Filling stations, tank farms and similar sites need regular patrols for leaks, hot spots and intruders, in places where a person should not walk first into a gas cloud. They need a magnetically guided, explosion-proof inspection robot: a wheeled vehicle that follows a magnetic strip, looks around with visible and thermal cameras, detects gas nearby and at a distance, and lets the control room speak and listen.

The buyer lays the strip, sets the patrol and matches the instruments to each site, so gas and climate instruments must be exchangeable without disturbing battery or drives. The dock is already chosen. It charges without contact at 43.8 V and 10 A, through a pad 200 mm wide and 180 mm high, centred 260 mm above the ground and standing 100 mm proud of its post.

This is a premium product: certification and reliability come before price. The maker is a machinery builder with sheet, welding, machining, grinding and paint shops, and suppliers for castings, forgings, mouldings, rubber, gears, drives and electronics.

| Need | Target or limit |
|---|---|
| Volume | 50 a year |
| Hazardous area | Zone 1, gas group IIB, T4, to IEC 60079 |
| Mass | 350 kg at most |
| Envelope, aerial included | 1,150 long, 800 wide, 1,150 mm high |
| Speed on level ground | 1 m/s |
| Slope, up and down | 20°, held on wet ground without power |
| Patrol on one charge | 5 h |
| View | all round without unwinding; 90° up and down |
| Weather | IP65, -30 to 60 °C |
| Standing water | 150 mm |
| Loading | by hoist, from four points |

# The design

Three demands shape everything: Zone 1, 350 kg and a 20° slope. Ordinary motors, a battery and a computer can work there inside housings that survive an internal explosion and cool the flame before it escapes. Such housings are heavy, and the weight then has to climb.

I take 0.8 MPa as the explosion pressure and design for a test at 1.64 MPa, which allows for gas at -30 °C. Both are estimates until the reference pressure is measured.

**One strong tub, or many small ones**

Separate housings for each drive, the battery and the electronics would each need their own joints and glands. I choose one welded tub, 412 wide and 718 long, with drives, battery and main electronics inside. At 50 a year, laser-cut S355 plate needs no tooling, whereas a casting needs patterns.

The walls are 7.94 plate. Between floor and flange they stand 302 high, and a clamped strip of that span would see 1.64 × 302² / (2 × 7.94²) = 1,190 MPa. Plate of 12 mm would bring that under the 532 MPa at which S355 forms a full hinge, but adds about 20 kg after the ribs are saved. Instead, nine wall ribs and three floor ribs keep the fields to about 190 wide. The same sum gives 470 MPa: the skin yields a little in the test, but no hinge forms.

A single lid would be lifted by about 440 kN in the test. Two lids meeting over a bulkhead split that, and the front one sees 387 × 370 × 1.64 = 235 kN. Its 27 M10 screws average 8.7 kN each, but the load is uneven. I estimate 52 kN in the worst screw, preload included, against a proof load of 56. That calls for class 12.9 screws tightened to 30 kN, a 25 mm flange and 15.5 mm lids. Both joint faces are milled and ground after stress relief. Outside the seal at least 27 mm of flame path remains, with 9 mm to any screw hole. The lid screws stand in blind threads, so a missing one never opens the housing.

**Four driven wheels without steering**

Steered wheels would add pivots and moving cables outside the tub. I let the two sides run at different speeds instead. With tyre centres 628 apart and axles 407 apart, turning on the spot at a friction of 0.8 asks about 66 N·m of each wheel. The slope asks 350 × 9.81 × sin 20° × 0.148 / 4 = 43 N·m.

A 400 W servo of 1.27 N·m through 45:1 gives 51 N·m at 90 % efficiency. The gearbox allows 110 N·m for short turns. At 3,000 rpm the 296 mm tyres run at 1.03 m/s.

In line with the axle, two opposite motors would have 160 mm a side between the gearbox mounts. The motor with brake and encoder takes 144, which leaves no room for a reducer. A right-angle gearbox stands the motor upright, and it lifts out through the hatch.

Each 42CrMo4 axle runs in two 6207 bearings in a turned cartridge. Nose-down on the slope, a front wheel carries about 1.45 kN, 84.5 outside the outer bearing. With 47 between bearings, the outer one sees 1.45 × 131.5 / 47 = 4.1 kN. A turn on the spot is harder: 1.03 kN upward and 0.82 kN of sideways scrub at the tread make (1.03 × 131.5 + 0.82 × 148) / 47 = 5.5 kN, which a 6207 bears easily, with a static rating of about 15 kN. A bronze bush between them forms 28 mm of flame path with 0.15 play. There, bearing wear moves the shaft least. A lip seal outside keeps water off.

Each brake holds 2 × 45 = 90 N·m. Nose-down, the rear axle keeps only about 340 N of load, so braking is 2 × 90 / 0.148 from the front plus about 170 N from the rear on wet ground: 1,386 N against a pull of 1,174 N. Without power the brakes close. For towing with a flat battery, the six screws of each wheel come out and the wheel runs free on its hub's greased pilot. Nothing then holds it on a slope, so a winch on the uphill handles must be taut before the first screw is loosened, and stay so until all are back.

**A head that turns without end**

The cameras sit in two stainless housings, one each side of a column, on a common tilt shaft. A slip ring sits over a stationary spindle, so pan has no end stop. A cable loop would be simpler, but would have to unwind. Spur gears would need a brake to hold the tilt. A single-start worm with a lead angle of 3.6° holds by itself at rest, as its slope of 0.063 is under the friction of about 0.1, so both axes use the same 60-tooth wheel and a NEMA 17 stepper. They give 6 N·m rated at 40°/s, against an estimated 5.3 N·m for tilt in motion.

The head's shell is made from 304 tube and bar, which needs no paint on close joints. In the test the column is lifted by 1.64 × π/4 × 128² = 21 kN, or 2.6 kN on each of eight M6 screws. Pan and tilt have flame paths of 25.4 and 27 mm.

**Dock, instruments and hoses**

The potted charging receiver sits in a static-dissipative acetal housing, because metal would block the field. Its centre is at 260. Guards flank it, and the obstacle sensor sits above under a hood. That hood projects 52 beyond the receiver's face, so the dock's proud pad is essential.

Gas detectors, probe, speaker, stop button, obstacle sensor and receiver are wired through 18 mm hoses to a terminal box on the rear wall. The box is a flameproof chamber of its own, reached by potted bushings, so those instruments can be changed with the lids shut. Combs hold the hoses 27 mm clear of the tyres. Beacon, microphone and head plug in under the front lid, and changing them does mean opening it.

Motors, gearboxes, bearings, battery, instruments, glands and electronics are bought. Two boards are our own: one for stop and distribution, one for the head.

**Building and reaching it**

The tub is welded, stress-relieved, machined, pressure-tested and painted with its joints masked. Cartridges go in from outside and gearmotors from above. Floor sensors follow, because their leads pass up through glands that are filled from inside before the trays go in. Then come the trays, servo drives and battery. The head is built and screwed to the front lid at the bench, and looped leads let that lid rise while it is unplugged. Hoses, fenders and wheels come last.

Four bent handles over the axles serve as lifting points. A front one takes about 1.03 kN, and up to 1.72 kN with one sling slack. Lifting gear keeps to a quarter of the breaking strength, here 118 MPa in S355. Rods of 15.9 mm reaching out 134 would see 293 MPa. I make the handles thicker and shorter, of 19.05 mm rod reaching out 70: 120 N·m on two rods, or 89 MPa. At 0.73 kg each they are no heavier, and 42 mm stay free for the sling between bar and lid.

**Check against the brief**

- Volume: 50 a year need no costly tooling, but the shops' hours aren't worked out yet.
- Zone 1, IIB, T4: to be tested. Lid screws have little margin at test pressure, so their load must be computed in detail before release, and surface temperatures need measuring.
- Mass: an estimated 349 kg, to be weighed. There is no room for additions.
- Envelope: met, at 1,022 × 724 × 1,018 mm with the aerial, within 1,150 × 800 × 1,150.
- Speed: met, 1.03 m/s on the level against 1.
- Slope: climbing torque is met on dry ground, 51 against 43 N·m and about 3 for rolling at 2.5 % of the load. On wet ground, at a friction of 0.5, the front wheels slip and each rear one needs 51 and about 4 for rolling, which is more than the motor's continuous 51. Going down nose first on wet ground, each front wheel must brake with 74, above the motor's continuous torque but within the gearbox's 110; this is to be tested. Before release, the motor's overload curve must be shown to cover the longest wet ramp both ways, or stronger motors are needed. Wet holding has 18 % in hand by calculation and is to be tested. The centre of mass, estimated at 333 high and 164 behind the front axle, puts forward tipping at 26°. Ramps are therefore driven at 0.5 m/s. Braking with 118 N·m at each front wheel would still lift the rear ones, so the drives are set to cap it at 90 there.
- Patrol: 36 V × 36 Ah / 230 W = 5.6 h, with 230 W an assumed average; to be tested. Heaters will shorten it in deep cold. With the battery's mat cycling, they average up to 140 W: 1,296 / 370 = 3.5 h, a miss. A pack for 5 h would add about 6 kg, over the mass limit, and isn't in the model; will the buyer accept shorter patrols then?
- View: met, endless pan and ±90° tilt.
- Distant gas, speaking and listening: a methane laser under the thermal camera, the speaker and the microphone serve these; reach and clarity are to be tested.
- IP65, -30 to 60 °C: IP65 and the cold are to be tested; 60 °C is not met. Camera and battery heaters are there for the cold, but not yet proven; the sealed tub at 60 °C is the harder end. Its own heat takes the battery past 60, where such cells usually stop. That is unsolved: it needs cells rated higher, or a lower limit from the buyer.
- Standing water: to be tested. At 150 mm it reaches the axle centres, so seals and potted floor sensors matter.
- Dock: height met; charging to be tested with the pad.
- Instrument exchange: met for gas and climate instruments, as battery and drives stay shut in. A new cable means filling its glands with compound afresh.
- Hoisting: to be tested, with upright slings from a spreader frame. By calculation a front handle sees 89 MPa with one sling slack, against 118 allowed; its welds to the wall still need their own sum.
- Price: not costed.

The guide sensor hangs 47 above the ground, within its 10 to 60 mm reading range. Its screw heads leave only 41 of ground clearance.

design.py (build123d, millimetres) builds the pieces and their assembly, and ends with product, the parts list, where each made piece names the folder of its shop programs. Its other words: bodies: what moves as one, the first standing still; joins: how the copies of a body hold; joints: a tree, each at 0 in the pose drawn; couples: gears, screws, belts and cables; rolls: how it runs on the floor; cables: drawn only; order: each copy with the way it comes from, and how far; show: about six seconds of the product at work; along: threaded on before the wire is fixed; yearly: how many are made in a year; spec: the ratings, loads, sizes and flows of such a product; drives: what moves each axis; tools: tool points with their payload; unit: two parts of one bought reducer or screw; tolerances: datums, sizes and fits that matter, by piece. Part 1 of 6:

FILE: design.py
"""Magnetically guided flameproof inspection robot: four driven wheels and a pan-tilt head. The front is -y, its left +x."""

import math
from functools import cache

from build123d import *


# Plate and sheet as stocked
PLATE, RIB_PLATE, WALL, COVER_PLATE, BRACKET_T = 12.7, 9.53, 7.94, 6.35, 4.76
SHEET, THIN, SKIN = 3.04, 1.9, 1.21
CLEAR = {3: 3.4, 4: 4.5, 5: 5.5, 6: 6.6, 8: 9, 10: 11}  # clearance holes, ISO 273
ENTRY, ENTRY_L, ENTRY_DEPTH, BUSHING_BORE, BUSHING_L = 20, 12, 14, 14, 15  # cable entries M20 x 1.5
ENTRY_HOLE, ENTRY_COLLAR = 25, (31, 8)  # welded bosses give the tub's entries their full thread
WASHER_BORE, WASHER_RIM, WASHER_T = 20.7, 28, 1.5  # a bonded seal lies under every fitting that water can reach
FLAME_GAP = 0.15  # on a shaft's diameter; with H7 and h6 it stays under the 0.2 that group IIB allows over 25 or more
SLIP, GLUE_GAP, WELD_GAP = 0.05, 0.03, 0.2  # play of a pilot, of a bonded seat, and of a piece that is welded in

# Tub
TUB_W, TUB_FRONT, TUB_REAR = 412, -366, 352
TUB_BEND = 15
FLOOR_Z, FLOOR_ROUND = 87, 6
DECK_Z, LID_T, FLANGE_T = 438, 15.5, 25
FLOOR_TOP, JOINT_Z = FLOOR_Z + WALL, DECK_Z - LID_T
FLANGE_Z = JOINT_Z - FLANGE_T
WALL_H, INNER_X = FLANGE_Z - FLOOR_TOP, TUB_W / 2 - WALL
RIB_X, RIB_W, RIB_D = 121, 12.7, 19.05  # the upright ribs cover the seams of the front panel
RIB_HOLE_Y, RIB_HOLES_Z, RIB_FOOT_Z = -377, (148, 239, 335), 96
SPLIT_Y = 50  # bulkhead, and the seam between the lids
WINDOW_W, WINDOW_Z = 330, (150, 378)  # in the bulkhead
WALL_RIB, WALL_RIB_TAPER, FLOOR_RIB, FLOOR_RIB_TAPER = (40, 8), 80, (32, 4), 50  # depth, and depth at the tapered end; they leave no field over 190 wide, for a test at 1.64 MPa
FRAME_ASIDE, PANEL_RIB_X = 76, 42  # the ribs' places, from an axle and on the front panel
GUSSET_W, GUSSET_Z, GUSSET_ARM, GUSSET_Y = (26, 46), 300, 32, 24
HANDLE_D, HANDLE_BEND, HANDLE_SPAN, HANDLE_Z, HANDLE_FOOT, HANDLE_TIP = 19.05, 32, 124, 386, 327, 295  # with one sling slack they keep to a quarter of their breaking strength
WIDTH = 724
FENDER_Z, FENDER_FLAT, FENDER_SLOPE, FENDER_TIP, FENDER_BEND, FENDER_ROUND = 342, 174, 40, 46, 12, 15
RAIL_T, RAIL_H, RAIL_L, RAIL_Z, RAIL_PITCH = 19.05, 25.4, 90, 322, 56
FENDER_X = TUB_W / 2 + RAIL_T
COMB_Y, COMB_TIP, COMB_Z, COMB_THROAT = 45, 252, (203, 302), 16  # hold the conduits off the wheels
COMB_SEATS = ((217.5, 218.5), (243, 249), (286, 287))  # lowest and highest line of each hose
BOSS_D, BOSS_H, BOSS_PILOT = 19.05, 20, 8  # tapped bosses on the floor

# Lids
LID_W, LID_FRONT, LID_REAR, LID_NOSE_R, LID_R = 468, -384, 378, 36, 8
FRONT_LID, REAR_LID = (LID_FRONT, SPLIT_Y - 1), (SPLIT_Y + 1, LID_REAR)
BOLT_EDGE, SEAM_EDGE, BOLT_PITCH, SIDE_PITCH = 17, 13, 60, 57
LID_SCREW, LID_CBORE, LID_THREAD = 10, (17, 10), 16.8  # the blind threads leave a third of their diameter under the drill's point
BOLT_X = LID_W / 2 - BOLT_EDGE
BOLTS_Y = {lid: [first + SIDE_PITCH * k for k in range(count)] for lid, first, count in ((FRONT_LID, -342, 7), (REAR_LID, 120, 5))}
ROWS_Y = {FRONT_LID: (LID_FRONT + BOLT_EDGE, FRONT_LID[1] - SEAM_EDGE), REAR_LID: (LID_REAR - BOLT_EDGE, REAR_LID[0] + SEAM_EDGE)}
END_BOLTS, SEAM_BOLTS = [k * BOLT_PITCH for k in range(-3, 4)], [-180, -127, -74, 74, 127, 180]  # the seam's rows pass the pedestal
LID_BOLTS = {lid: [(s * BOLT_X, y) for s in (1, -1) for y in ys] + [(x, y) for xs, y in zip((END_BOLTS, SEAM_BOLTS), ROWS_Y[lid]) for x in xs] for lid, ys in BOLTS_Y.items()}
HATCHES = [(380, rear - front, 15, (0, (front + rear) / 2)) for front, rear in ((-347, 16), (84, 340))]  # outside their seals they leave flame paths of 27, and 9 to a bolt hole
CORD_D, CORD_EDGE, CORD_GROOVE = 2.5, 3.6, (3.2, 2)  # cord seals run round an opening, inside its screws
TOOLING_HOLES = [(s * BOLT_X, y) for s in (1, -1) for y in (-314, -200, 205, 320)]  # hold the tub in its cradle while the flange is faced
LID_RIBS_Y, LID_RIB_L, LID_RIB_H, LID_RIB_R = (-182, 238), 364, 31, 25
LOOP_X, LOOP_D, LOOP_SPAN, LOOP_H, LOOP_BEND = 200, 9.525, 80, 35, 15

# Wheels and their drives; a station is a distance from the robot's middle plane
AXLES_Y, TYRE_D, TYRE_W, TYRE_X = (-180, 227), 296, 82, 273
AXLE_Z = TYRE_D / 2
FRAMES_Y = (AXLES_Y[0] - FRAME_ASIDE, AXLES_Y[0] + FRAME_ASIDE, AXLES_Y[1] - FRAME_ASIDE)  # at each, a rib under the floor joins two on the walls
TREAD_COUNT, TREAD_W, TREAD_L, TREAD_DEPTH, TYRE_ROUND = 20, 14, 37, 10, 7
RIM_D, RIM_BORE, RIM_W, TYRE_STRETCH = 218, 203, 74, 4.5
RIM_LIP, RIM_INSIDE = (209, 12), (211, 33)  # bore and depth of the steps at its outer and inner end
DISC_X, WHEEL_PCD, DISC_BOSS, DISC_WEB = 316, 115, 150, 5
PAD_X, PAD_T, PAD_SIZE, PAD_PLUG = 190, 32, (150, 118), (136, 106)
PAD_FACE = PAD_X + PAD_T
CARTRIDGE_X, CARTRIDGE_L, CARTRIDGE_SEAT, CARTRIDGE_D, CARTRIDGE_FLANGE, CARTRIDGE_PCD, CARTRIDGE_GRIP, CARTRIDGE_CBORE = 170, 84, 80, 116, 24, 98, 10, 14
AXLE_BEARING, AXLE_SEAL = (35, 72, 17), (35, 72, 10)  # 6207
AXLE_SEAT = AXLE_BEARING[0] + 0.01  # the middle of 35 k6: the inner rings turn under load, and are pressed on
AXLE_BUSH_L, JOURNAL_D = 30, 42
INNER_BEARING_X = CARTRIDGE_X + 4
AXLE_BUSH_X = INNER_BEARING_X + AXLE_BEARING[2]
OUTER_BEARING_X = AXLE_BUSH_X + AXLE_BUSH_L
CLIP_X, HUB_X = OUTER_BEARING_X + AXLE_BEARING[2], CARTRIDGE_X + CARTRIDGE_L + 2
CARTRIDGE_RING_X = PAD_FACE - 4.5
AXLE_SEAL_X = CARTRIDGE_X + CARTRIDGE_L - 1 - AXLE_SEAL[2]
AXLE_X, AXLE_END, STUB_D, HUB_BORE, NUT_THREAD = 100, 346.5, 25, 30, 24
KEY_W, KEY_H, KEY_L, KEY_SINK, KEY_RISE, KEYS_X = 8, 7, 50, 4, 3.3, (130, 290)  # DIN 6885
HUB_D, HUB_FLANGE, HUB_FLANGE_T = 66, 136, 10
HUB_PILOT, PILOT_PLAY, HUB_END = 54, 0.2, 324.5  # for towing without power: with its six screws out, a wheel runs free on the greased pilot, behind the washer
NUT_L, NUT_AF, NUT_DEPTH, WASHER_D = 24, 36, 21, 62
MOUNT_T, MOUNT_SIZE, MOUNT_PITCH, MOUNT_GRIP = 30, (136, 96), (112, 60), 15
GEARBOX_X = PAD_X - MOUNT_T
GEARBOX_S, GEARBOX_PILOT, GEARBOX_PITCH, GEARBOX_TOP, WHEEL_RATIO = 90, 70, 72, 109, 45
SERVO_S, SERVO_PILOT, SERVO_SHAFT, SERVO_PCD, SERVO_FLANGE = 60, 50, 14, 70, 8  # 60 frame
SERVO_L, BRAKE_L, ENCODER_L, SERVO_PLUG, PLUG_H = 83, 36, 25, 12, 14
GEARBOX_SLEEVE, HUB_SCREW, SERVO_ROTOR = (44, 90), (-11, 2.5, 18), (32, 58)
SERVO_X, SERVO_Z = GEARBOX_X - GEARBOX_S / 2, AXLE_Z + GEARBOX_TOP

# Power and control inside the tub
BATTERY, BATTERY_Y, BATTERY_POST, BOOT_GRIP = (300, 144, 200), -56, (16, 12), 0.6
BATTERY_POSTS = [(x, -60) for x in (100, -26, -70, 59, -110)]  # plus, minus, charging, on-off, heating mat
BATTERY_STOP, BATTERY_PLAY, BATTERY_MAT, CARRY_STRAP = (110, 30), 1, (190, 130, 5), (190, 25, 2.5)
CLAMP_Y, CLAMP_L, CLAMP_W, CLAMP_FOOT, CLAMP_PITCH, CLAMP_BEND = -47, 100, 312, 184, (348, 70), 7.5
CUSHION, CUSHION_R, CUSHION_X, CUSHION_SQUEEZE = (20, CLAMP_L, 6), 3, 110, 1.5
BATTERY_Z = FLOOR_TOP + CUSHION[2]
TRAY_Z = FLOOR_TOP + BOSS_H
CLAMP_TOP = BATTERY_Z + BATTERY[2] + CUSHION[2] - CUSHION_SQUEEZE + BRACKET_T
POWER_BOARD, POWER_BOARD_X, BOARD_T, BOARD_R, BOARD_EDGE, STANDOFF_H = (124, 90), -82, 1.6, 3, 5, 10
BOARD_TOP = STANDOFF_H + BOARD_T
POWER_PLUGS = {"supply": (-42, 36), "converter": (-20, 36), "instruments": (0, 36), "stop": (22, 36), "contactor": (44, 36), "brakes": (-30, -36), "head": (8, -36), "controller": (36, -36), "tow": (-11, -14)}
FUSE_BLOCK, CONTACTOR, MAIN_FUSE = (64, 76, 30), (44, 76, 56), (26, 76, 28)
FUSE_BLOCK_X, CONTACTOR_X, MAIN_FUSE_X = 22, 86, 134
DIODE, DIODE_Z, DIODE_PITCH, DIODE_PLUGS = (36, 70, 22), 240, 46, (-9, 9)  # on the clamp's right leg, which takes its heat
EAR, EAR_T, PLUG = 12, 3, (12, 12, 8)  # the ears and plugs of every boxed module
TRAYS_Y, TRAY_HEAD, TRAY_STEM, TRAY_NOTCH = (-345, 85), (280, 86), (128, 209), (16, 30)
TRAY_HOLES = [(-130, 43), (130, 43), (-44, 84), (44, 84)]
FUSE_PLUGS = [(0, -26), (0, 0), (0, 26)]
CONTACTOR_PLUGS = FUSE_PLUGS + [(-14, 0), (14, 0)]  # in, coil, out, mirror contact, precharge
BLOCK_PLUGS = [(x, y) for y in (-26, 0, 26) for x in (-16, 16)] + [(0, 26)]
SMALL_MODULE, BIG_MODULE = (62, 58, 32), (80, 94, 50)
SMALL_PLUGS, BIG_PLUGS = [(x, y) for y in (-14, 14) for x in (-16, 0, 16)], [(x, y) for y in (-28, 0, 28) for x in (-22, 0, 22)]
SWITCH_PLUGS = SMALL_PLUGS + [(0, 0)]
SMALL_PLACES, BIG_PLACE, TRAY_PORT, TRAY_PORT_D = [(-84, 43), (0, 43), (84, 43)], (20, 148), (-42, 125), 26
SLIM_MODULE, SLIM_PLACE, SLIM_PLUGS = (36, 46, 60), (-43, 174), [(x, y) for y in (-15, 0, 15) for x in (-9, 9)]
LID_CONNECTOR = (52, 44, 40)
DRIVE, DRIVES_Y, DRIVE_Z, DRIVE_PITCH, DRIVE_PLUGS, HEAT_PAD = (76, 108, 33), (-304, 100), 290, (50, 120), (40, 76), (76, 136)
DRIVE_X = INNER_X - COVER_PLATE
GUIDE_BAR, GUIDE_PITCH, TAG_READER, TAG_PITCH = (210, 24, 20), 186, (156, 70, 20), 136
GUIDE_Y, TAG_Y = (y + TRAY_PORT[1] for y in TRAYS_Y)
FLOOR_GLAND, FLOOR_CABLE, COUPLER = (19, 30), 6, (27, 30)  # gland and coupler: across flats and length
STRAP_AT, STRAP_W, STRAP_T = (110, 320), 25, 3

# On the rear wall: key switch, and a terminal box, which is a flameproof chamber of its own behind potted bushings
KEY_SWITCH_AT, KEY_SWITCH_HEAD, KEY_SWITCH_L = (96, 364), (26, 18), 36
BOX, BOX_WALL, BOX_CORNER, BOX_EDGE, BOX_COVER_T = (148, 212, 36.5), 26, 10, 9, 7.5  # outside its seal a flame path of 20, and 8 to a screw hole
BOX_Z = 240.5  # its top lies 51 under the flange, so that the torch reaches both seams
BOX_ROOM = (BOX[0] - 2 * BOX_WALL, BOX[1] - 2 * BOX_WALL, 7, (0, 0))
BOX_ENTRY_OUT, GLAND_PITCH = 21, 45  # the glands' seals clear the box's bead, and an open spanner has room between the glands
BOX_ENTRY_Y = TUB_REAR + BOX_ENTRY_OUT
BOX_ENTRIES_Z = [BOX_Z + GLAND_PITCH * (k - 1.5) for k in range(4)]
BOX_ENTRIES = [(-1, z) for z in BOX_ENTRIES_Z] + [(1, z) for z in BOX_ENTRIES_Z[1:]]
BOX_BOLTS = [(s * (BOX[0] / 2 - BOX_EDGE), k * GLAND_PITCH) for s in (1, -1) for k in (-1, 0, 1)] + [(x, s * (BOX[1] / 2 - BOX_EDGE)) for s in (1, -1) for x in (-36, 36)]
STRIP, TRUNK_AT = (20, 112, 28), (28, BOX_Z + GLAND_PITCH)  # the bushings' bosses leave room for the bead inside the box
ANTENNA_AT, ANTENNA_TOP, ANTENNA_D, ANTENNA_BASE = (-168, 480), 1018, 21, (40, 128)
FOOT_D, FOOT_Z, ARM_D, ARM_BORE, ARM_Z, ARM_SEAT = 44.45, (312, 368), 31.75, 27.75, 336, 14

# Front: plate, guards, charging receiver and obstacle sensor
FRONT_Y, FRONT_Z, FRONT_BACK = -401, (138, 382), -370
FRONT_X = RIB_X + RIB_W / 2 + SHEET
GUARD_T, GUARD_TIP, GUARD_ARM_Z, GUARD_Z, GUARD_STEM = 15.88, -497, (190, 240), (136, 290), 25
RECEIVER, RECEIVER_Z, RECEIVER_NOTCH, RECEIVER_BADGE, RECEIVER_PITCH = (230, 197, 67), 260, 36, 58, (130, 173)
FIN_PITCH, FIN_GAP, FIN_DEPTH, FIN_WRAP = 7.6, 4, 3, 19
RECEIVER_FOOT_T, RECEIVER_FEET, RECEIVER_ROUND = 8, (200, 168), 10
RECEIVER_ROOM, COIL_PLAY, COIL_TROUGH = (200, 150, 57), 0.4, (70, 24, 36)
RECEIVER_MOUTH = (*RECEIVER_ROOM[:2], 30, (0, 0))
HOOD_W, HOOD_BEND, HOOD_SIDE, HOOD_PEAK, HOOD_KNEE = 240, 10, 40, 102, 309
HOOD_Z = (173, 366)
FRONT_ENTRY_Y, RECEIVER_ENTRY_Z, ADAPTER, ADAPTER_L = -424, 282, (26, 27), 23
SENSOR_BOX, SENSOR_Y, SENSOR_Z, SENSOR_WALL, SENSOR_ENTRY_Z = (102, 96, 52), -452, 392, 9, 419
SENSOR_BASE_W, SENSOR_STUDS, SENSOR_BOLTS, STUD_D = 130, (118, 56), (90, 84), 9.525
SENSOR_WINDOW, SENSOR_WINDOW_AT, SENSOR_SEAT = (57, 39, 4), (-10, 25), 5
SENSOR_PEAK, SENSOR_HOOD_LOW, SENSOR_HOOD_SCREWS = -520, 4, [(y, z) for y in (-36, 36) for z in (9, 44)]
SENSOR_ROOM = (SENSOR_BOX[0] - 2 * SENSOR_WALL, SENSOR_BOX[1] - 2 * SENSOR_WALL, 10, (0, 0))
RANGER, RANGER_PITCH, RANGER_EYE, RANGER_OUTLET = (36, 72), 50, (22, 3), 26  # flameproof by itself: the box only keeps the weather off

# On the lids
BRACKET_Y, BRACKET_W, BRACKET_SHOULDER, BRACKET_NOTCH, BRACKET_FOOT = -349, 378, 559, (134, 509), 36
BAR_Y, BAR_D, BAR_HOLES = -332, 40, [(x, -326) for x in (-165, -90, 90, 165)]
BAR_TOP = DECK_Z + PLATE
DETECTOR_X, DETECTOR_Z, DETECTOR_D, DETECTOR_L, DETECTOR_DIAL, DETECTOR_PITCH = 120, 622, 106, 84, 66, 50
DETECTOR_ENTRY, DETECTOR_ENTRY_UP, DETECTOR_ENTRY_OUT = 54, 37, 23
DETECTOR_PAD, DETECTOR_TOP = (64, 38), 55
DIAL_Z, DISPLAY, CELL_TOP, CELL_L, GUARD_CUP = 72, (48, 19), 58, 53, 28
PAN_Y = -48
PEDESTAL_D, PEDESTAL_WALL, PEDESTAL_TOP, PEDESTAL_PLATE, PEDESTAL_ENTRY_Z, LID_PORT = 165.1, 6.35, 526, 12, 490, 120
SPOUT_D, SPOUT_L, SPOUT_REACH, UNION_L = 34.925, 22, 96, 68
UNION_SPAN = UNION_L + 2 * WASHER_T
SPOUT_BUSH, SHAFT_BUSH = (15, ENTRY - 1.6, 10), (9.9, 11.9, 4)  # rubber bushes where cables pass an edge
BEACON_D, BEACON_Z, BEACON_H, BEACON_DOME = 50, 455, 61, 33
MIC_D, MIC_L, MIC_DOME, MIC_MOUTH = 60, 42, (40, 16), (9, 17)
POST_AT, POST_D, POST_BORE, POST_TOP, POST_FOOT, POST_PCD, POST_ENTRY_Z, POST_REACH = (127, -246), 58, 42, 540, (92, 9), 76, 477, 66
PROBE, POST_REBATE = (64, 15), 50
SPEAKER_AT, SPEAKER_BACK, SPEAKER_MOUTH, SPEAKER_S, SPEAKER_ENTRY, SPEAKER_ENTRY_Y, SPEAKER_PITCH = (86, 588), 275, 398, 176, 74, 315, 40
STAND_X, STAND_Y, STAND_TOP, STAND_FOOT, STAND_SHELF = (-45, 174), 290, 517, 34, 48
STAND_HOLES = [(x, STAND_Y - 22) for x in (-15, 145)]
BACK_PLATE_X, BACK_PLATE_Y, BACK_PLATE_W, BACK_PLATE_TOP, BACK_PLATE_R = -114, 322, 110, 646, 25
BACK_PLATE_HOLES = [(BACK_PLATE_X + x, BACK_PLATE_Y - 22) for x in (-35, 35)]
STATION_HOLES = [(-18.5, 637), (18.5, 637), (-27, 555), (27, 555)]
STATION_Z, STATION_D, STATION_ENTRY, STATION_ENTRY_Y, STATION_L = 616, 58, 54, 350, 46
GLAND_L, GLAND_GRIP, CONDUIT_D, CONDUIT_BORE, CONDUIT_BEND, CONDUIT_X, LOOP_REACH = 36, 14, 18, 12, 22, 237, 228
CONDUIT_START, STERN_Y = WASHER_T + GLAND_L - GLAND_GRIP, LID_REAR + 11
SIDE_RUNS_Z, FAN_X = (218, 252, 286), 135  # where the hoses pass the rear corners; behind the tub they fan out to their glands
HOSE_CABLE, HEAD_CABLE, HEAD_CABLE_ASIDE, UNION_CABLE, BARRIER_L = 6, 4.5, 2.7, 4, 20  # glands and unions are filled with compound round their cables

# Pan: the base and spindle stand still; the hub, drive deck and column turn round them
BASE_D, BASE_TOP, BASE_FLANGE, BASE_FLANGE_T, BASE_PCD, BASE_ENTRY_Z, BASE_SPOT = 162, 625, 200, 18, 182, 583, 2
BASE_BORE, BASE_ROOF, BASE_PILOT, BASE_PILOT_BORE = 142, 20, 8, 128
BASE_UPPER_BORE, BASE_STEP = 138, 40  # above this step the wall is thick enough for six threads in the entry
PAN_BEARING, PAN_SEAL, PAN_BUSH_L = (40, 62, 12), (45, 62, 7), 27  # 6908
PAN_HUB_Z = BASE_TOP + 1
PAN_BEARING_Z = PAN_HUB_Z + 10
PAN_BUSH_Z = PAN_BEARING_Z + PAN_BEARING[2]
PAN_WHEEL_Z = PAN_BUSH_Z + PAN_BUSH_L + PAN_BEARING[2]
SPINDLE_FLANGE, SPINDLE_PCD, SPINDLE_BORE, SPINDLE_TOP = (76, 8), 61, 12, 724
SPINDLE_Z = BASE_TOP - BASE_ROOF - SPINDLE_FLANGE[1]
PAN_HUB_RIM, PAN_HUB_SPIGOT, PAN_HUB_D = 4, 48, 88  # above its O-ring the spigot is a flame path of 28, with a gap of 0.18 at most
PAN_HUB_POCKET = (90, 118, 30)  # lightens the spigot
DRIVE_DECK_D, DRIVE_DECK_T, DRIVE_DECK_BORE, DRIVE_DECK_PILOT = 124, 8, 55, 2
DRIVE_DECK_Z = PAN_WHEEL_Z + DRIVE_DECK_PILOT
DRIVE_DECK_TOP = DRIVE_DECK_Z + DRIVE_DECK_T
DECK_BOLTS = [(x, y) for x in (-35, 35) for y in (-13, 13)]
COLUMN_D, COLUMN_BORE, COLUMN_SEAT, COLUMN_TOP, HEIGHT = 139.7, 127, 128, 919, 935
COLUMN_Z = PAN_HUB_Z + PAN_HUB_RIM
COLUMN_SCREW_Z, COLUMN_SCREW_ANGLES = COLUMN_Z + 9, range(0, 360, 45)  # these screws hold the column down against an explosion inside it
COLUMN_MOUTH, MOUTH_L, MOUTH_PLAY = 130, 14, 0.2  # the screw holes lie in this wider step, and pass the O-ring without touching it
CAP_THREAD, CAP_RIM, CAP_BORE = 130, 2, 118
PLUG_LAND, PLUG_PLAY, PLUG_RELIEF, PLUG_THREAD = 13, 0.3, 3, 12  # screwed covers: sealing land and its play, relief, thread of pitch 1.5
LOCK_SCREW, LOCK_Z, LOCK_GROOVE, LOCK_STEP = (3, 5), 4, (3.15, 1.5), 6  # a set screw stands in a groove of the land; its hole lies outside the O-ring, in a wider step of the mouth
SPANNER_PITCH, SPANNER_HOLE = 50, (5, 3)  # screwed covers take a pin spanner
BASE_RING_Z, PLUG_RING_Z, HUB_RING_Z, COVER_RING_Z, SPINDLE_RING_Z, PANE_PLAY = 2.5, 8, 16, 2, BASE_TOP - 5.5, 0.4
PANE_BED = 0.3  # room in a window's seat for its cement and its tolerance
RING_CORD, RING_GROOVE = 2, (2.65, 1.6)  # O-rings, and their grooves' width and depth from the bore

# Worm sets of both head axes
MODULE, TEETH, WORM_D, BACKLASH = 1, 60, 16, 0.1
LEAD_ANGLE = math.degrees(math.asin(MODULE / WORM_D))
WORM_LEAD = math.pi * MODULE / math.cos(math.radians(LEAD_ANGLE))
GEAR_D = TEETH * WORM_LEAD / math.pi
WORM_OFFSET = (GEAR_D + WORM_D) / 2
GEAR_W, GEAR_L, GEAR_HUB, GEAR_SCREW_Z, SHAFT_D, FLAT = 10, 28, 44, 14.5, 25, 1
GEAR_OUTSIDE, GEAR_SPIGOT = 63, 1.5  # the spigot centres the code ring
WORM_L, WORM_NECK, WORM_ENDS, WORM_BEARING, WORM_LIP = 22, 11, (-29, 41), (8, 19, 6), (22, 1.5)  # F698
EAR_IN, EAR_OUT, EAR_W = 19, 25, 25
WORM_CLIP = EAR_OUT + WORM_LIP[1]
PAN_WORM_Z = PAN_WHEEL_Z + GEAR_L - GEAR_W / 2
STEPPER_S, STEPPER_L, STEPPER_PITCH, STEPPER_PILOT, STEPPER_SHAFT, STEPPER_WALL, STEPPER_PLUG = 42.3, 48, 31, 22, (5, 18), 6, 4  # NEMA 17
PULLEY_TEETH, PULLEY_D, PULLEY_L, PULLEY_X, BELT_W, BELT_C, BELT_LEAN = 20, 12.22, 13, 28, 10, 50, 6  # GT2
COUPLING, COUPLING_SCREWS, LOCK_NUT = (16, 23), (6, 18), (38, 7)
PAN_MOTOR_Y = -WORM_OFFSET + BELT_C * math.sin(math.radians(BELT_LEAN))
PAN_MOTOR_Z = PAN_WORM_Z + BELT_C * math.cos(math.radians(BELT_LEAN))
BLOCK_BACK, BLOCK_WALL, BLOCK_H, BLOCK_BOLTS = -57, 9, 26, [(-20, -52.5), (10, -52.5)]
SPINE_X, SPINE_Y, SPINE_TOP, TILT_MOTOR_Z = (-33, -22), (24, 52), 876, 782
FRAME_HEEL, FRAME_TOE, FRAME_FOOT_T = ((-44, SPINE_X[0]), (24, 44)), ((SPINE_X[1], 35), (37, 49)), 12
FRAME_BOLTS, SHELF_BOLTS = [(-39, 31), (-39, 39), (30, 43)], [(-27.5, 31), (-27.5, 45)]
DOWEL, BLOCK_DOWELS, FRAME_DOWELS = (4, 16), [(-12, -52.5), (2, -52.5)], [(-27.5, 30), (-27.5, 46)]  # they fix the pan block, and guide the tilt frame
MESH_SET = 0.5  # the frame slides so far each way in its slots; it is tightened from above with a foil of 0.05 in the mesh, once the tilt shaft is in
DOWEL_SLIP = DOWEL[0] + 0.03  # the dowels are tight in the deck, and slip into block and frame
CRADLE_W, CRADLE_DROP, CRADLE_BORE, STOP_X, STOP_OVER = 44, 38, 27, -27.5, 3
BRIDGE_SPAN, BRIDGE_LIFT, SLIP_RING, SLIP_FLANGE, SLIP_PCD, SLIP_STUB = 100, 30, (22, 33), (44, 2.5), 35, 14
BRIDGE_Z = DRIVE_DECK_TOP + BRIDGE_LIFT
CODE_RING, READER, READER_R, READER_HOLES = (41, 56, 3), (14, 18, 8), 27.5, [(1.5, -5.5), (1.5, 5.5)]
HEAD_BOARD = (84, 76)
HEAD_PLUGS = {"link": (-19, -32.5), "video": (13, -32), "pan motor": (-37, -4), "tilt motor": (37, 12), "pan encoder": (37, -8), "tilt encoder": (-37, 14), "left": (22.5, -24), "right": (1.5, -24)}

# Tilt: one shaft carries both housings; along a housing, z points ahead from the tilt axis
TILT_Z, TILT_RANGE, HOUSING_X = 842, 90, 159
TILT_BEARING, TILT_SEAL, SHAFT_BORE, SHAFT_PORT = (25, 42, 9), (30, 42, 7), 12.7, (29.5, 12)  # 6905
NECK_D, SLEEVE_X, SLEEVE_END, SLEEVE_STEP, SLEEVE_TAIL = 66, 36, 84, 54, 52
TILT_BEARING_X = SLEEVE_X + 30
NECK_X, NECK_END, NECK_SCREW_X = TILT_BEARING_X + TILT_BEARING[2], HOUSING_X - 40, 94
HOUSING_D, HOUSING_BORE, HOUSING_SEAT, HOUSING_FRONT, HOUSING_REAR = 107.95, 98.4, 99, 100, -116
FRONT_T, FRONT_SPIGOT = 8, 10
ZOOM_PORT, THERMAL_PORT, POD_PORT = (65, 3, 80, 8), (40, 7, 62, 5), (39, 4, 52, 6)  # opening and its lip, seat and its depth
GRID_D, GRID_PITCH, GRID_BAR = 43, 8.6, 1.4  # the grid lies in a recess of the face, 5 clear of the window
COLLAR_D, COLLAR_T, COLLAR_PCD, COVER_T, COVER_SPIGOT, COVER_BORE = 136, 16, 122, 8, 32, 90
COVER_KEY = 8  # one screw stands so many degrees off its place, so that a cover fits one way only
CAMERA_W, SLED_DROP, SLED_TIP, SLED_H, CAMERA_BOLTS = 50, 30, 76, 22, (48, 68)
SLED_FOOT, SLED_FOOT_AT, SLED_BOLTS = (63, 50, 12), (0, -9), [(x, y) for x in (-17, 17) for y in (-21, 8)]
SLED_THREAD = 6.5  # the blind threads leave more than 3 of the cover's flameproof wall under the drill's point
CAMERA_BACK, CAMERA_LENS = 16, 9
SLED_HEATER, SLED_HEATER_Z, HEATER_BOLTS, LASER_BAND = (44, 12), (-44, 6), (-34, -4), (49, 30, 12)  # the band: diameter, length, and its place behind the laser's ears
POD_D, POD_FRONT, POD_L, POD_DROP, POD_NECK_Z, POD_NECK_D, POD_CAP_T = 85, 74, 95, 116, 31, 34, 6
POD_THREAD, POD_BORE, POD_NECK_BORE, POD_NECK_ENDS, POD_CAP_BORE, POD_SHOULDER = 78, 75.5, 20, (35, 47), 70, 16
POD_MODULE_D, POD_MODULE_L, POD_MODULE_NOSE, POD_MODULE_PITCH = 46, 50, 4, 64
POD_LENSES = ((16, (0, -3)), (7, (5, 7)))  # the small one lies toward the column
SHIELD_R, SHIELD_Z, SHIELD_ROUND, SHIELD_NOTCH = 80, (-155, 141), 48, 37
SHIELD_POSTS_Z, SHIELD_POST_SINK = (44, -70), 1.5

# Standard parts
SOCKET = {3: (5.5, 2.5), 4: (7, 3), 5: (8.5, 4), 6: (10, 5), 8: (13, 6), 10: (16, 8)}  # ISO 4762: head, key
BUTTON = {3: (5.7, 1.65, 2), 4: (7.6, 2.2, 2.5), 5: (9.5, 2.75, 3)}  # ISO 7380: head, height, key
BORE_CLIP = {52: (2, 55, 2.15, 4.7), 62: (2, 65, 2.15, 5.5), 72: (2.5, 75, 2.65, 6.4), 80: (2.5, 83.5, 2.65, 7)}  # DIN 472: thickness, groove, slot, width
SHAFT_CLIP = {8: (0.8, 7.6, 0.9, 1.5), 35: (1.5, 33, 1.6, 3.9)}  # DIN 471

SIDES = (1, -1)  # left, right
UP, DOWN = (Align.CENTER, Align.CENTER, Align.MIN), (Align.CENTER, Align.CENTER, Align.MAX)
X, Y, Z = Vector(1, 0, 0), Vector(0, 1, 0), Vector(0, 0, 1)


# ---- Sketches and features that many pieces share


def at(point, z_dir=Z, x_dir=None):
    return Location(Plane(point, x_dir or (Y if abs(z_dir.X) > 0.9 else X if abs(z_dir.X) < 0.1 else Z), z_dir))


def grid(u, v):
    return [(a * u / 2, b * v / 2) for a in (-1, 1) for b in (-1, 1)]


def on_circle(pcd, count, start=0):
    return [(pcd / 2 * math.cos(math.radians(start + 360 * k / count)), pcd / 2 * math.sin(math.radians(start + 360 * k / count))) for k in range(count)]


def outline(plane, *corners):
    """A closed sketch through corners (u, v), or (u, v, radius)."""
    with BuildSketch(plane) as shape:
        Polygon(*[c[:2] for c in corners], align=None)
        for u, v, radius in (c for c in corners if len(c) > 2):
            fillet(shape.vertices().sort_by_distance((u, v, 0))[0], radius)
    return shape.sketch


def half_section(*corners):
    """The sketch of a turned piece, through corners (diameter, z), or (diameter, z, chamfer)."""
    with BuildSketch(Plane.XZ) as shape:
        Polygon(*[(c[0] / 2, c[1]) for c in corners], align=None)
        for d, z, size in (c for c in corners if len(c) > 2):
            chamfer(shape.vertices().sort_by_distance((d / 2, z, 0))[0], size)
    return shape.sketch


def bent(plane, t, radius, *line):
    """The section of a bent sheet: one face runs along line, and the metal lies to its left."""
    ways = [(Vector(b) - Vector(a)).normalized() for a, b in zip(line, line[1:])]
    near, far = [], []
    for point, before, after in zip(line, [ways[0], *ways], [*ways, ways[-1]]):
        other = Vector(point) + Z.cross(before + after) * t / (1 + before.dot(after))
        turn = before.cross(after).Z
        outer, inner = ((), ()) if abs(turn) < 1e-6 else ((radius + t,), (radius,))
        near.append((*point, *(outer if turn > 0 else inner)))
        far.append((other.X, other.Y, *(inner if turn > 0 else outer)))
    return outline(plane, *near, *far[::-1])


def legs(corners, radius):
    """The straights of a line in space whose corners (x, y, z), or (x, y, z, radius), are rounded: start, end and way of each."""
    points = [Vector(*tuple(c)[:3]) for c in corners]
    ways = [(b - a).normalized() for a, b in zip(points, points[1:])]
    backs = [0, *((*c, radius)[3] * math.tan(math.radians(a.get_angle(b)) / 2) for c, a, b in zip(corners[1:], ways, ways[1:])), 0]
    return [(points[k] + way * backs[k], points[k + 1] - way * backs[k + 1], way) for k, way in enumerate(ways)]


def bent_tube(corners, radius, d, bore=0):
    straights = legs(corners, radius)
    with BuildPart() as tube:
        with BuildLine() as path:
            for k, (start, end, way) in enumerate(straights):
                Line(start, end)
                if k + 1 < len(straights):
                    TangentArc(end, straights[k + 1][0], tangent=way)
        with BuildSketch(Plane(straights[0][0], z_dir=straights[0][2])):
            Circle(d / 2)
            if bore:
                Circle(bore / 2, mode=Mode.SUBTRACT)
        sweep(path=path.wire())
    return tube.part


def holes(d, depth, way, points):
    """Holes that begin at points and run along way."""
    with Locations(*[at(point, way) for point in points]):
        Cylinder(d / 2, depth, align=UP, mode=Mode.SUBTRACT)


def countersinks(screw, way, points):
    """Seats for ISO 10642 heads."""
    with Locations(*[at(point, way) for point in points]):
        Cone(1.12 * screw, screw / 2, 0.62 * screw, align=UP, mode=Mode.SUBTRACT)


def block(xs, ys, zs, mode=Mode.ADD):
    with Locations((sum(xs) / 2, sum(ys) / 2, sum(zs) / 2)):
        Box(*(abs(b - a) for a, b in (xs, ys, zs)), mode=mode)


def rod(d, length, point=(0, 0, 0), way=Z):
    with Locations(at(point, way)):
        Cylinder(d / 2, length, align=UP)


def hexagon(af, z0, z1, mode=Mode.ADD):
    with BuildSketch(Plane.XY.offset(z0)) as flats:
        RegularPolygon(af / 2, 6, major_radius=False)
    extrude(flats.sketch, z1 - z0, mode=mode)


def slab(width, length, radius, z0, z1, centre=(0, 0), mode=Mode.ADD):
    with BuildSketch(Plane.XY.offset(z0)) as shape:
        with Locations(centre):
            RectangleRounded(width, length, radius)
    extrude(shape.sketch, z1 - z0, mode=mode)


def cord_line(opening, aside=0):
    """The middle of the seal round an opening (width, length, corner radius, centre), or a line beside it."""
    (width, length, radius, centre), by = opening, CORD_EDGE + aside
    with BuildSketch() as shape:
        with Locations(centre):
            RectangleRounded(width + 2 * by, length + 2 * by, radius + by)
    return shape.sketch


def cord_groove(opening, z, way):
    """In the face at z; way is 1 if the metal lies above it, -1 if below."""
    width, depth = CORD_GROOVE
    with BuildSketch(Plane.XY.offset(z)) as groove:
        add(cord_line(opening, width / 2))
        add(cord_line(opening, -width / 2), mode=Mode.SUBTRACT)
    extrude(groove.sketch, way * depth, mode=Mode.SUBTRACT)


def make_ring(bore, d, length, edge=0.5):
    with BuildPart() as ring:
        revolve(half_section((bore, 0, edge), (d, 0, edge), (d, length, edge), (bore, length, edge)), Axis.Z)
    return ring.part


def ring_groove(d, bore, z):
    """Corners of an O-ring's groove from z up, on a spigot d that stands in bore."""
    root = bore - 2 * RING_GROOVE[1]
    return (d, z), (root, z), (root, z + RING_GROOVE[0]), (d, z + RING_GROOVE[0])


def lock_root(thread):
    """The diameter on which a screwed cover's set screw stands."""
    return thread - 2 * LOCK_GROOVE[1]


def plug_skirt(thread):
    """Corners of a screwed cover's skirt, from its shoulder at z = 0 up to its end."""
    land, relief, root = thread + 1 - PLUG_PLAY, PLUG_LAND + PLUG_RELIEF, lock_root(thread)
    near, far = (LOCK_Z + side * LOCK_GROOVE[0] / 2 for side in (-1, 1))
    return ((land, 0), (land, near), (root, near), (root, far), (land, far), *ring_groove(land, thread + 1, PLUG_RING_Z), (land, PLUG_LAND, 0.5),
            (thread - 2.2, PLUG_LAND), (thread - 2.2, relief), (thread, relief), (thread, relief + PLUG_THREAD, 1))


MOUTH_DEPTH = PLUG_LAND + PLUG_RELIEF + PLUG_THREAD + 4


def plug_mouth(thread, z):
    """Corners of the bore that takes a screwed cover, from the mouth at z down to the end of the thread's run-out."""
    end = z - MOUTH_DEPTH + 3
    return ((thread + 2, z, 0.3), (thread + 2, z - LOCK_STEP), (thread + 1, z - LOCK_STEP - 1.5), (thread + 1, z - PLUG_LAND - 1), (thread, z - PLUG_LAND - 1.5),
            (thread, end), (thread + 0.5, end), (thread + 0.5, z - MOUTH_DEPTH))


# ---- The welded tub


def floor_bosses():
    """Where the tapped bosses stand: on the floor, and under it."""
    above = [(x, CLAMP_Y + y) for x, y in grid(*CLAMP_PITCH)] + [(x, y0 + y) for y0 in TRAYS_Y for x, y in TRAY_HOLES]
    below = [(s * pitch / 2, y) for pitch, y in ((GUIDE_PITCH, GUIDE_Y), (TAG_PITCH, TAG_Y)) for s in (-1, 1)] + [STRAP_AT]
    return above, below


def make_floor():
    with BuildPart() as floor:
        slab(TUB_W, TUB_REAR - TUB_FRONT, TUB_BEND + WALL, 0, WALL, (0, (TUB_FRONT + TUB_REAR) / 2))
        fillet(floor.edges().group_by(Axis.Z)[0], FLOOR_ROUND)
        holes(BOSS_PILOT, WALL, Z, sum(floor_bosses(), []))
        holes(ENTRY_HOLE, WALL, Z, [(TRAY_PORT[0], y) for y in (GUIDE_Y, TAG_Y)])
    return floor.part


def make_side_wall(side):
    """One side with its two corners; side is 1 on the left. The origin is the middle of the floor's top."""
    with BuildPart() as wall:
        extrude(bent(Plane.XY, WALL, TUB_BEND, (RIB_X, TUB_FRONT), (TUB_W / 2, TUB_FRONT), (TUB_W / 2, TUB_REAR), (RIB_X, TUB_REAR)), WALL_H)
        for y in AXLES_Y:
            block((INNER_X, TUB_W / 2), (y - PAD_PLUG[0] / 2 - WELD_GAP, y + PAD_PLUG[0] / 2 + WELD_GAP), (0, PAD_PLUG[1] + WELD_GAP), Mode.SUBTRACT)
        if side < 0:
            holes(ENTRY_HOLE, WALL, -Y, [(-ANTENNA_AT[0], TUB_REAR, ARM_Z - FLOOR_TOP)])
            mirror(about=Plane.YZ, mode=Mode.REPLACE)
    return wall.part


def make_front_panel():
    with BuildPart() as panel:
        block((-RIB_X, RIB_X), (0, WALL_H), (0, WALL))
    return panel.part


PANEL_ENTRIES = [*[(side * TRUNK_AT[0], TRUNK_AT[1]) for side in SIDES], KEY_SWITCH_AT]


def make_rear_panel():
    with BuildPart() as panel:
        add(make_front_panel())
        holes(ENTRY_HOLE, WALL, Z, [(x, z - FLOOR_TOP) for x, z in PANEL_ENTRIES])
    return panel.part


def make_bulkhead():
    with BuildPart() as bulkhead:
        block((-INNER_X, INNER_X), (0, WALL_H), (0, WALL))
        chamfer(bulkhead.edges().filter_by(Axis.Z), 10)  # room for the walls' beads
        slab(WINDOW_W, WINDOW_Z[1] - WINDOW_Z[0], 30, 0, WALL, (0, sum(WINDOW_Z) / 2 - FLOOR_TOP), Mode.SUBTRACT)
    return bulkhead.part


def make_wall_rib():
    """Stands inside, from the floor to the flange; its corners leave room for their beads."""
    deep, tip = WALL_RIB
    with BuildPart() as rib:
        extrude(outline(Plane.XY, (0, 6), (6, 0), (deep, 0), (deep, WALL_H - WALL_RIB_TAPER, 40), (tip, WALL_H), (3, WALL_H), (0, WALL_H - 3)), RIB_PLATE)
    return rib.part


def make_floor_rib():
    deep, tip = FLOOR_RIB
    half = [(INNER_X, 0), (INNER_X, -tip), (INNER_X - FLOOR_RIB_TAPER, -deep, 20)]
    with BuildPart() as rib:
        extrude(outline(Plane.XY, *[(-x, *rest) for x, *rest in half], *half[::-1]), RIB_PLATE)
    return rib.part


def make_entry_boss():
    """The origin is its shoulder; its pilot stands in the wall."""
    pilot, (d, high) = ENTRY_HOLE - 2 * WELD_GAP, ENTRY_COLLAR
    with BuildPart() as boss:
        revolve(half_section((ENTRY, -WALL), (pilot, -WALL, 0.3), (pilot, 0), (d, 0), (d, high, 0.5), (ENTRY, high)), Axis.Z)
    return boss.part


def make_battery_stop():
    length, high = BATTERY_STOP
    with BuildPart() as stop:
        extrude(outline(Plane.XY, (-length / 2, 0), (length / 2, 0), (length / 2, high, 8), (-length / 2, high, 8)), BRACKET_T)
    return stop.part


def make_strip_rail():  # takes the terminal strip's screws, so that the wall stays shut
    with BuildPart() as rail:
        slab(STRIP[0], STRIP[1] + 2 * EAR, 3, 0, COVER_PLATE)
        holes(4, COVER_PLATE, Z, ear_holes(STRIP))
    return rail.part


def lid_outline(span):
    """The outline of a lid, or of the flange under both, between two values of y."""
    x, (front, rear) = LID_W / 2, span
    nose = LID_NOSE_R if front == LID_FRONT else LID_R
    return outline(Plane.XY, (-x, front, nose), (x, front, nose), (x, rear, LID_R), (-x, rear, LID_R))


def make_flange():
    """The origin lies in the ground joint face."""
    with BuildPart() as flange:
        extrude(lid_outline((LID_FRONT, LID_REAR)), -FLANGE_T)
        for hatch, bolts in zip(HATCHES, LID_BOLTS.values()):
            slab(*hatch[:3], -FLANGE_T, 0, hatch[3], Mode.SUBTRACT)
            cord_groove(hatch, 0, -1)
            holes(LID_SCREW, LID_THREAD, -Z, bolts)
        holes(CLEAR[6], FLANGE_T, -Z, TOOLING_HOLES)
    return flange.part


def make_axle_pad():
    """Its plug stands in a notch of the side wall and carries the flame path round the cartridge."""
    with BuildPart() as pad:
        slab(*PAD_PLUG, 3, 0, TUB_W / 2 - PAD_X)
        slab(*PAD_SIZE, 4, TUB_W / 2 - PAD_X, PAD_T)
        revolve(half_section((0, 0), (CARTRIDGE_SEAT + 2, 0), (CARTRIDGE_SEAT, 1), (CARTRIDGE_SEAT, PAD_T - 1), (CARTRIDGE_SEAT + 2, PAD_T), (0, PAD_T)), Axis.Z, mode=Mode.SUBTRACT)
        holes(8, 17.5, -Z, [(*p, PAD_T) for p in on_circle(CARTRIDGE_PCD, 6)])
        holes(8, 17.5, Z, grid(*MOUNT_PITCH))
    return pad.part


def make_front_rib():
    """Tapped through from side to side, so that one piece serves left and right."""
    with BuildPart() as rib:
        Box(RIB_W, RIB_D, FLANGE_Z - FLOOR_Z, align=UP)
        holes(6, RIB_W, X, [(-RIB_W / 2, RIB_HOLE_Y - TUB_FRONT + RIB_D / 2, z - FLOOR_Z) for z in RIB_HOLES_Z])
        holes(6, 10, Y, [(0, -RIB_D / 2, RIB_FOOT_Z - FLOOR_Z)])
    return rib.part


def make_gusset():
    high = FLANGE_Z - GUSSET_Z
    with BuildPart() as gusset:
        extrude(outline(Plane.XY, (0, 0), (GUSSET_W[1], 0, 8), (GUSSET_W[1], high - GUSSET_ARM, 20), (GUSSET_W[0], high), (0, high)), WALL)
    return gusset.part


def handle_line():
    reach, high = HANDLE_TIP - TUB_W / 2 - HANDLE_D, HANDLE_Z - HANDLE_FOOT
    half = [(0, HANDLE_SPAN / 2, 0), (0, HANDLE_SPAN / 2, high), (reach, HANDLE_SPAN / 2, high)]
    return [(x, -y, z) for x, y, z in half] + half[::-1]

def make_handle():
    return bent_tube(handle_line(), HANDLE_BEND, HANDLE_D)


def make_fender_rail():
    with BuildPart() as rail:
        Box(RAIL_L, RAIL_H, RAIL_T, align=UP)
        holes(6, 11, -Z, [(s * RAIL_PITCH / 2, 0, RAIL_T) for s in (-1, 1)])
    return rail.part


def make_conduit_comb():
    """The hoses snap in from outside. Its sketch has the robot's x and z."""
    (low, high), wall, seat = COMB_Z, TUB_W / 2, CONDUIT_D + 0.6
    with BuildPart() as comb:
        with BuildSketch():
            add(outline(Plane.XY, (wall, low + 19), (wall + 22, low), (COMB_TIP, low, 3), (COMB_TIP, high, 3), (wall, high)))
            for z0, z1 in COMB_SEATS:
                with Locations((CONDUIT_X, (z0 + z1) / 2)):
                    SlotOverall(seat + z1 - z0, seat, rotation=90, mode=Mode.SUBTRACT)
                    Rectangle(COMB_TIP - CONDUIT_X, COMB_THROAT, align=(Align.MIN, Align.CENTER), mode=Mode.SUBTRACT)
        extrude(amount=COVER_PLATE)
    return comb.part


def make_floor_boss():
    with BuildPart() as boss:
        revolve(half_section((0, -6), (BOSS_PILOT - 0.4, -6, 0.5), (BOSS_PILOT - 0.4, 0), (BOSS_D, 0), (BOSS_D, BOSS_H, 0.5), (0, BOSS_H)), Axis.Z)
        holes(6, 12, -Z, [(0, 0, BOSS_H)])
    return boss.part


def make_heat_pad():  # takes a servo drive's heat into the wall
    with BuildPart() as pad:
        slab(*HEAT_PAD, 5, 0, COVER_PLATE)
        holes(4, COVER_PLATE, Z, grid(*DRIVE_PITCH))
    return pad.part


def make_terminal_box():
    width, high, deep = BOX
    with BuildPart() as box:
        slab(width, high, BOX_CORNER, 0, deep)
        slab(*BOX_ROOM[:3], 0, deep, mode=Mode.SUBTRACT)
        cord_groove(BOX_ROOM, deep, -1)
        holes(6, 12, -Z, [(*p, deep) for p in BOX_BOLTS])
        for side, z in BOX_ENTRIES:  # seen from behind, the robot's left is at -x
            holes(ENTRY, BOX_WALL + 7, X * side, [(-side * width / 2, z - BOX_Z, BOX_ENTRY_OUT)])
    return box.part


def make_terminal_cover():
    with BuildPart() as cover:
        slab(BOX[0], BOX[1], BOX_CORNER, 0, BOX_COVER_T)
        holes(CLEAR[6], BOX_COVER_T, Z, BOX_BOLTS)
        countersinks(6, -Z, [(*p, BOX_COVER_T) for p in BOX_BOLTS])
    return cover.part


def arm_length():
    return ANTENNA_AT[1] - ARM_SEAT - TUB_REAR


def make_antenna_arm():
    with BuildPart() as arm:
        rod(ARM_D, arm_length())
        holes(ARM_BORE, arm_length(), Z, [(0, 0)])
    return arm.part


def make_antenna_foot():
    high = FOOT_Z[1] - FOOT_Z[0]
    with BuildPart() as foot:
        revolve(half_section((0, 0), (FOOT_D, 0, 1), (FOOT_D, high, 1), (ENTRY, high), (ENTRY, high - 14), (ENTRY - 1.5, high - 14), (ENTRY - 1.5, 14), (0, 14)), Axis.Z)
        holes(ARM_D + WELD_GAP, FOOT_D / 2 - ARM_SEAT, Y, [(0, -FOOT_D / 2, ARM_Z - FOOT_Z[0])])
        holes(14, FOOT_D / 2, Y, [(0, -FOOT_D / 2, ARM_Z - FOOT_Z[0])])
    return foot.part


def make_fender():
    """The origin lies on its top, at the face that is screwed to the rail."""
    run, drop = FENDER_TIP * math.cos(math.radians(FENDER_SLOPE)), FENDER_TIP * math.sin(math.radians(FENDER_SLOPE))
    half, reach, start = FENDER_FLAT / 2, WIDTH / 2 - FENDER_X, 2 * SHEET
    with BuildPart() as fender:
        extrude(bent(Plane.YZ.offset(start), SHEET, FENDER_BEND, (half + run, -drop), (half, 0), (-half, 0), (-half - run, -drop)), reach - start)
        tips = fender.edges().filter_by(lambda e: abs(e.length - SHEET) < 0.01 and e.center().X > reach - 0.01)
        fillet(tips, FENDER_ROUND)
        extrude(bent(Plane.XZ, SHEET, SHEET, (start + 1, 0), (0, 0), (0, RAIL_Z - FENDER_Z - 11)), RAIL_L / 2, both=True)
        holes(CLEAR[6], SHEET, X, [(0, s * RAIL_PITCH / 2, RAIL_Z - FENDER_Z) for s in (-1, 1)])
    return fender.part


# ---- Lids, and what is welded or screwed to them


def post_bolts():
    return [(POST_AT[0] + x, POST_AT[1] + y) for x, y in on_circle(POST_PCD, 4, 45)]


def lid_threads(lid):
    return post_bolts() if lid == FRONT_LID else STAND_HOLES + BACK_PLATE_HOLES


def make_lid(lid):
    """The origin lies in the ground joint face."""
    with BuildPart() as plate:
        extrude(lid_outline(lid), LID_T)
        with Locations(*[(x, y, LID_T) for x, y in LID_BOLTS[lid]]):
            CounterBoreHole(CLEAR[LID_SCREW] / 2, LID_CBORE[0] / 2, LID_CBORE[1])
        holes(6, 8.5, -Z, [(x, y, LID_T) for x, y in lid_threads(lid)])  # blind, so that the housing stays shut
        if lid == FRONT_LID:
            holes(LID_PORT, LID_T, Z, [(0, PAN_Y)])
    return plate.part


def make_lid_rib():
    with BuildPart() as rib:
        extrude(outline(Plane.XY, (-LID_RIB_L / 2, 0), (LID_RIB_L / 2, 0), (LID_RIB_L / 2, LID_RIB_H, LID_RIB_R), (-LID_RIB_L / 2, LID_RIB_H, LID_RIB_R)), RIB_PLATE)
    return rib.part


def loop_line():
    return [(0, -LOOP_SPAN / 2, 0), (0, -LOOP_SPAN / 2, LOOP_H), (0, LOOP_SPAN / 2, LOOP_H), (0, LOOP_SPAN / 2, 0)]


def make_lid_loop():
    return bent_tube(loop_line(), LOOP_BEND, LOOP_D)


def make_bracket_bar():
    with BuildPart() as bar:
        slab(BRACKET_W, BAR_D, 3, 0, PLATE)
        holes(6, PLATE, Z, [(x, y - BAR_Y) for x, y in BAR_HOLES])
    return bar.part


SPOUT_WAYS = (X, -X, -Y)  # to the head, the beacon and the microphone


def make_pedestal():
    high = PEDESTAL_TOP - PEDESTAL_PLATE - DECK_Z
    with BuildPart() as pedestal:
        rod(PEDESTAL_D, high)
        holes(PEDESTAL_D - 2 * PEDESTAL_WALL, high, Z, [(0, 0)])
        for way in SPOUT_WAYS:
            holes(SPOUT_D + WELD_GAP, PEDESTAL_D, way, [(0, 0, PEDESTAL_ENTRY_Z - DECK_Z)])
    return pedestal.part


def make_pedestal_plate():
    """Shuts the pedestal, and is the bottom cover of the head's base."""
    pilot, top = BASE_BORE - PLUG_PLAY, PEDESTAL_PLATE + BASE_PILOT
    with BuildPart() as plate:
        revolve(half_section((0, 0), (BASE_FLANGE, 0, 0.5), (BASE_FLANGE, PEDESTAL_PLATE, 0.5), (pilot, PEDESTAL_PLATE), *ring_groove(pilot, BASE_BORE, PEDESTAL_PLATE + BASE_RING_Z), (pilot, top, 1),
                             (BASE_PILOT_BORE, top, 0.5), (BASE_PILOT_BORE, PEDESTAL_PLATE), (0, PEDESTAL_PLATE)), Axis.Z)
        holes(8, PEDESTAL_PLATE, Z, on_circle(BASE_PCD, 4, 45))
        holes(4, 6.2, Z, ear_holes(LID_CONNECTOR))  # blind
    return plate.part


def make_spout(length):
    """A welded cable entry; the origin is its outer face."""
    with BuildPart() as spout:
        revolve(half_section((ENTRY, 0), (SPOUT_D, 0, 1), (SPOUT_D, -length, 0.5), (ENTRY - 1.5, -length), (ENTRY - 1.5, -ENTRY_DEPTH), (ENTRY, -ENTRY_DEPTH)), Axis.Z)
    return spout.part


POST_SPOUT_L = POST_REACH - 18


def make_sensor_post():
    high, (foot, foot_t) = POST_TOP - DECK_Z, POST_FOOT
    with BuildPart() as post:
        revolve(half_section((POST_BORE, RING_GROOVE[1]), (POST_REBATE, RING_GROOVE[1]), (POST_REBATE, 0), (foot, 0, 0.5), (foot, foot_t, 0.5), (POST_D, foot_t),
                             (POST_D, high, 0.5), (ENTRY, high), (ENTRY, high - 12), (POST_BORE, high - 12)), Axis.Z)
        holes(CLEAR[6], foot_t, Z, on_circle(POST_PCD, 4, 45))
        holes(SPOUT_D + WELD_GAP, POST_D, X, [(0, 0, POST_ENTRY_Z - DECK_Z)])
    return post.part


def make_detector_bracket():
    """Two feet, a bridge and two round ears. The origin lies under the middle of its front face."""
    half, ear = BRACKET_W / 2, DETECTOR_D / 2
    shoulder, eye = BRACKET_SHOULDER - BAR_TOP, DETECTOR_Z - BAR_TOP
    with BuildPart() as bracket:
        extrude(bent(Plane.YZ, BRACKET_T, BRACKET_T, (0, eye + ear), (0, 0), (BRACKET_FOOT, 0)), half, both=True)
        with BuildSketch(Plane.XZ):
            add(outline(Plane.XY, (0, BRACKET_NOTCH[1] - BAR_TOP), (BRACKET_NOTCH[0] / 2, BRACKET_NOTCH[1] - BAR_TOP, 4), (BRACKET_NOTCH[0] / 2, 0), (half, 0), (half, shoulder, 3),
                        (DETECTOR_X + ear, shoulder, 5), (DETECTOR_X + ear, eye), (DETECTOR_X - ear, eye), (DETECTOR_X - ear, shoulder, 8), (0, shoulder)))
            with Locations((DETECTOR_X, eye)):
                Circle(ear)
            mirror(about=Plane.YZ)
        extrude(amount=-BRACKET_FOOT, mode=Mode.INTERSECT)
        holes(CLEAR[6], BRACKET_T, Z, [(x, y - BRACKET_Y) for x, y in BAR_HOLES])
        holes(CLEAR[6], BRACKET_T, Y, [(s * DETECTOR_X + u * DETECTOR_PITCH / 2, 0, eye) for s in (-1, 1) for u in (-1, 1)])
    return bracket.part


def make_speaker_stand():
    """A Z of sheet. The origin lies under the front face of its web, at x = 0."""
    high = STAND_TOP - DECK_Z
    with BuildPart() as stand:
        extrude(bent(Plane.YZ.offset(STAND_X[0]), SHEET, SHEET, (-STAND_FOOT, 0), (SHEET, 0), (SHEET, high - SHEET), (STAND_SHELF, high - SHEET)), STAND_X[1] - STAND_X[0])
        holes(CLEAR[6], SHEET, Z, [(x, y - STAND_Y) for x, y in STAND_HOLES])
        holes(CLEAR[6], SHEET, -Z, [(SPEAKER_AT[0] + s * SPEAKER_PITCH / 2, SPEAKER_ENTRY_Y - STAND_Y, high) for s in (-1, 1)])
    return stand.part


def make_back_plate():
    """Carries the stop button. The origin lies under the middle of its front face."""
    high = BACK_PLATE_TOP - DECK_Z
    with BuildPart() as plate:
        extrude(bent(Plane.YZ, BRACKET_T, BRACKET_T, (-STAND_FOOT, 0), (BRACKET_T, 0), (BRACKET_T, high)), BACK_PLATE_W / 2, both=True)
        fillet(plate.edges().filter_by(Axis.Y).group_by(Axis.Z)[-1], BACK_PLATE_R)
        holes(CLEAR[6], BRACKET_T, Z, [(x - BACK_PLATE_X, y - BACK_PLATE_Y) for x, y in BACK_PLATE_HOLES])
        holes(CLEAR[5], BRACKET_T, Y, [(x, 0, z - DECK_Z) for x, z in STATION_HOLES])
    return plate.part


# ---- Wheel drives: each piece has its axis along z, which points out of the tub


def make_cartridge():
    seat, bore = CARTRIDGE_SEAT - SLIP, AXLE_BEARING[1]
    shoulder, face, clip = INNER_BEARING_X - CARTRIDGE_X, PAD_FACE - CARTRIDGE_X, CLIP_X - CARTRIDGE_X
    _, groove, slot, _ = BORE_CLIP[bore]
    with BuildPart() as cartridge:
        revolve(half_section((bore - 8, 0, 0.5), (seat, 0, 1), *ring_groove(seat, CARTRIDGE_SEAT, CARTRIDGE_RING_X - CARTRIDGE_X), (seat, face), (CARTRIDGE_D, face, 0.5),
                             (CARTRIDGE_D, face + CARTRIDGE_FLANGE, 1.5), (bore + 10, face + CARTRIDGE_FLANGE), (bore + 10, CARTRIDGE_L, 1), (bore, CARTRIDGE_L, 1),
                             (bore, clip + slot), (groove, clip + slot), (groove, clip), (bore, clip), (bore, shoulder), (bore - 8, shoulder)), Axis.Z)
        holes(CLEAR[8], CARTRIDGE_GRIP, Z, [(*p, face) for p in on_circle(CARTRIDGE_PCD, 6)])
        holes(CARTRIDGE_CBORE, CARTRIDGE_FLANGE, Z, [(*p, face + CARTRIDGE_GRIP) for p in on_circle(CARTRIDGE_PCD, 6)])
    return cartridge.part


def make_flame_bush(shaft, bearing, length):
    """Lies as a spacer between two bearings; its ends are relieved, so that they touch the outer rings only."""
    bore, d, relief = shaft + FLAME_GAP, bearing[1] - 0.03, bearing[1] - 7
    with BuildPart() as bush:
        revolve(half_section((bore, 0.5, 0.3), (relief, 0.5), (relief, 0), (d, 0, 0.7), (d, length, 0.7), (relief, length), (relief, length - 0.5), (bore, length - 0.5, 0.3)), Axis.Z)
    return bush.part
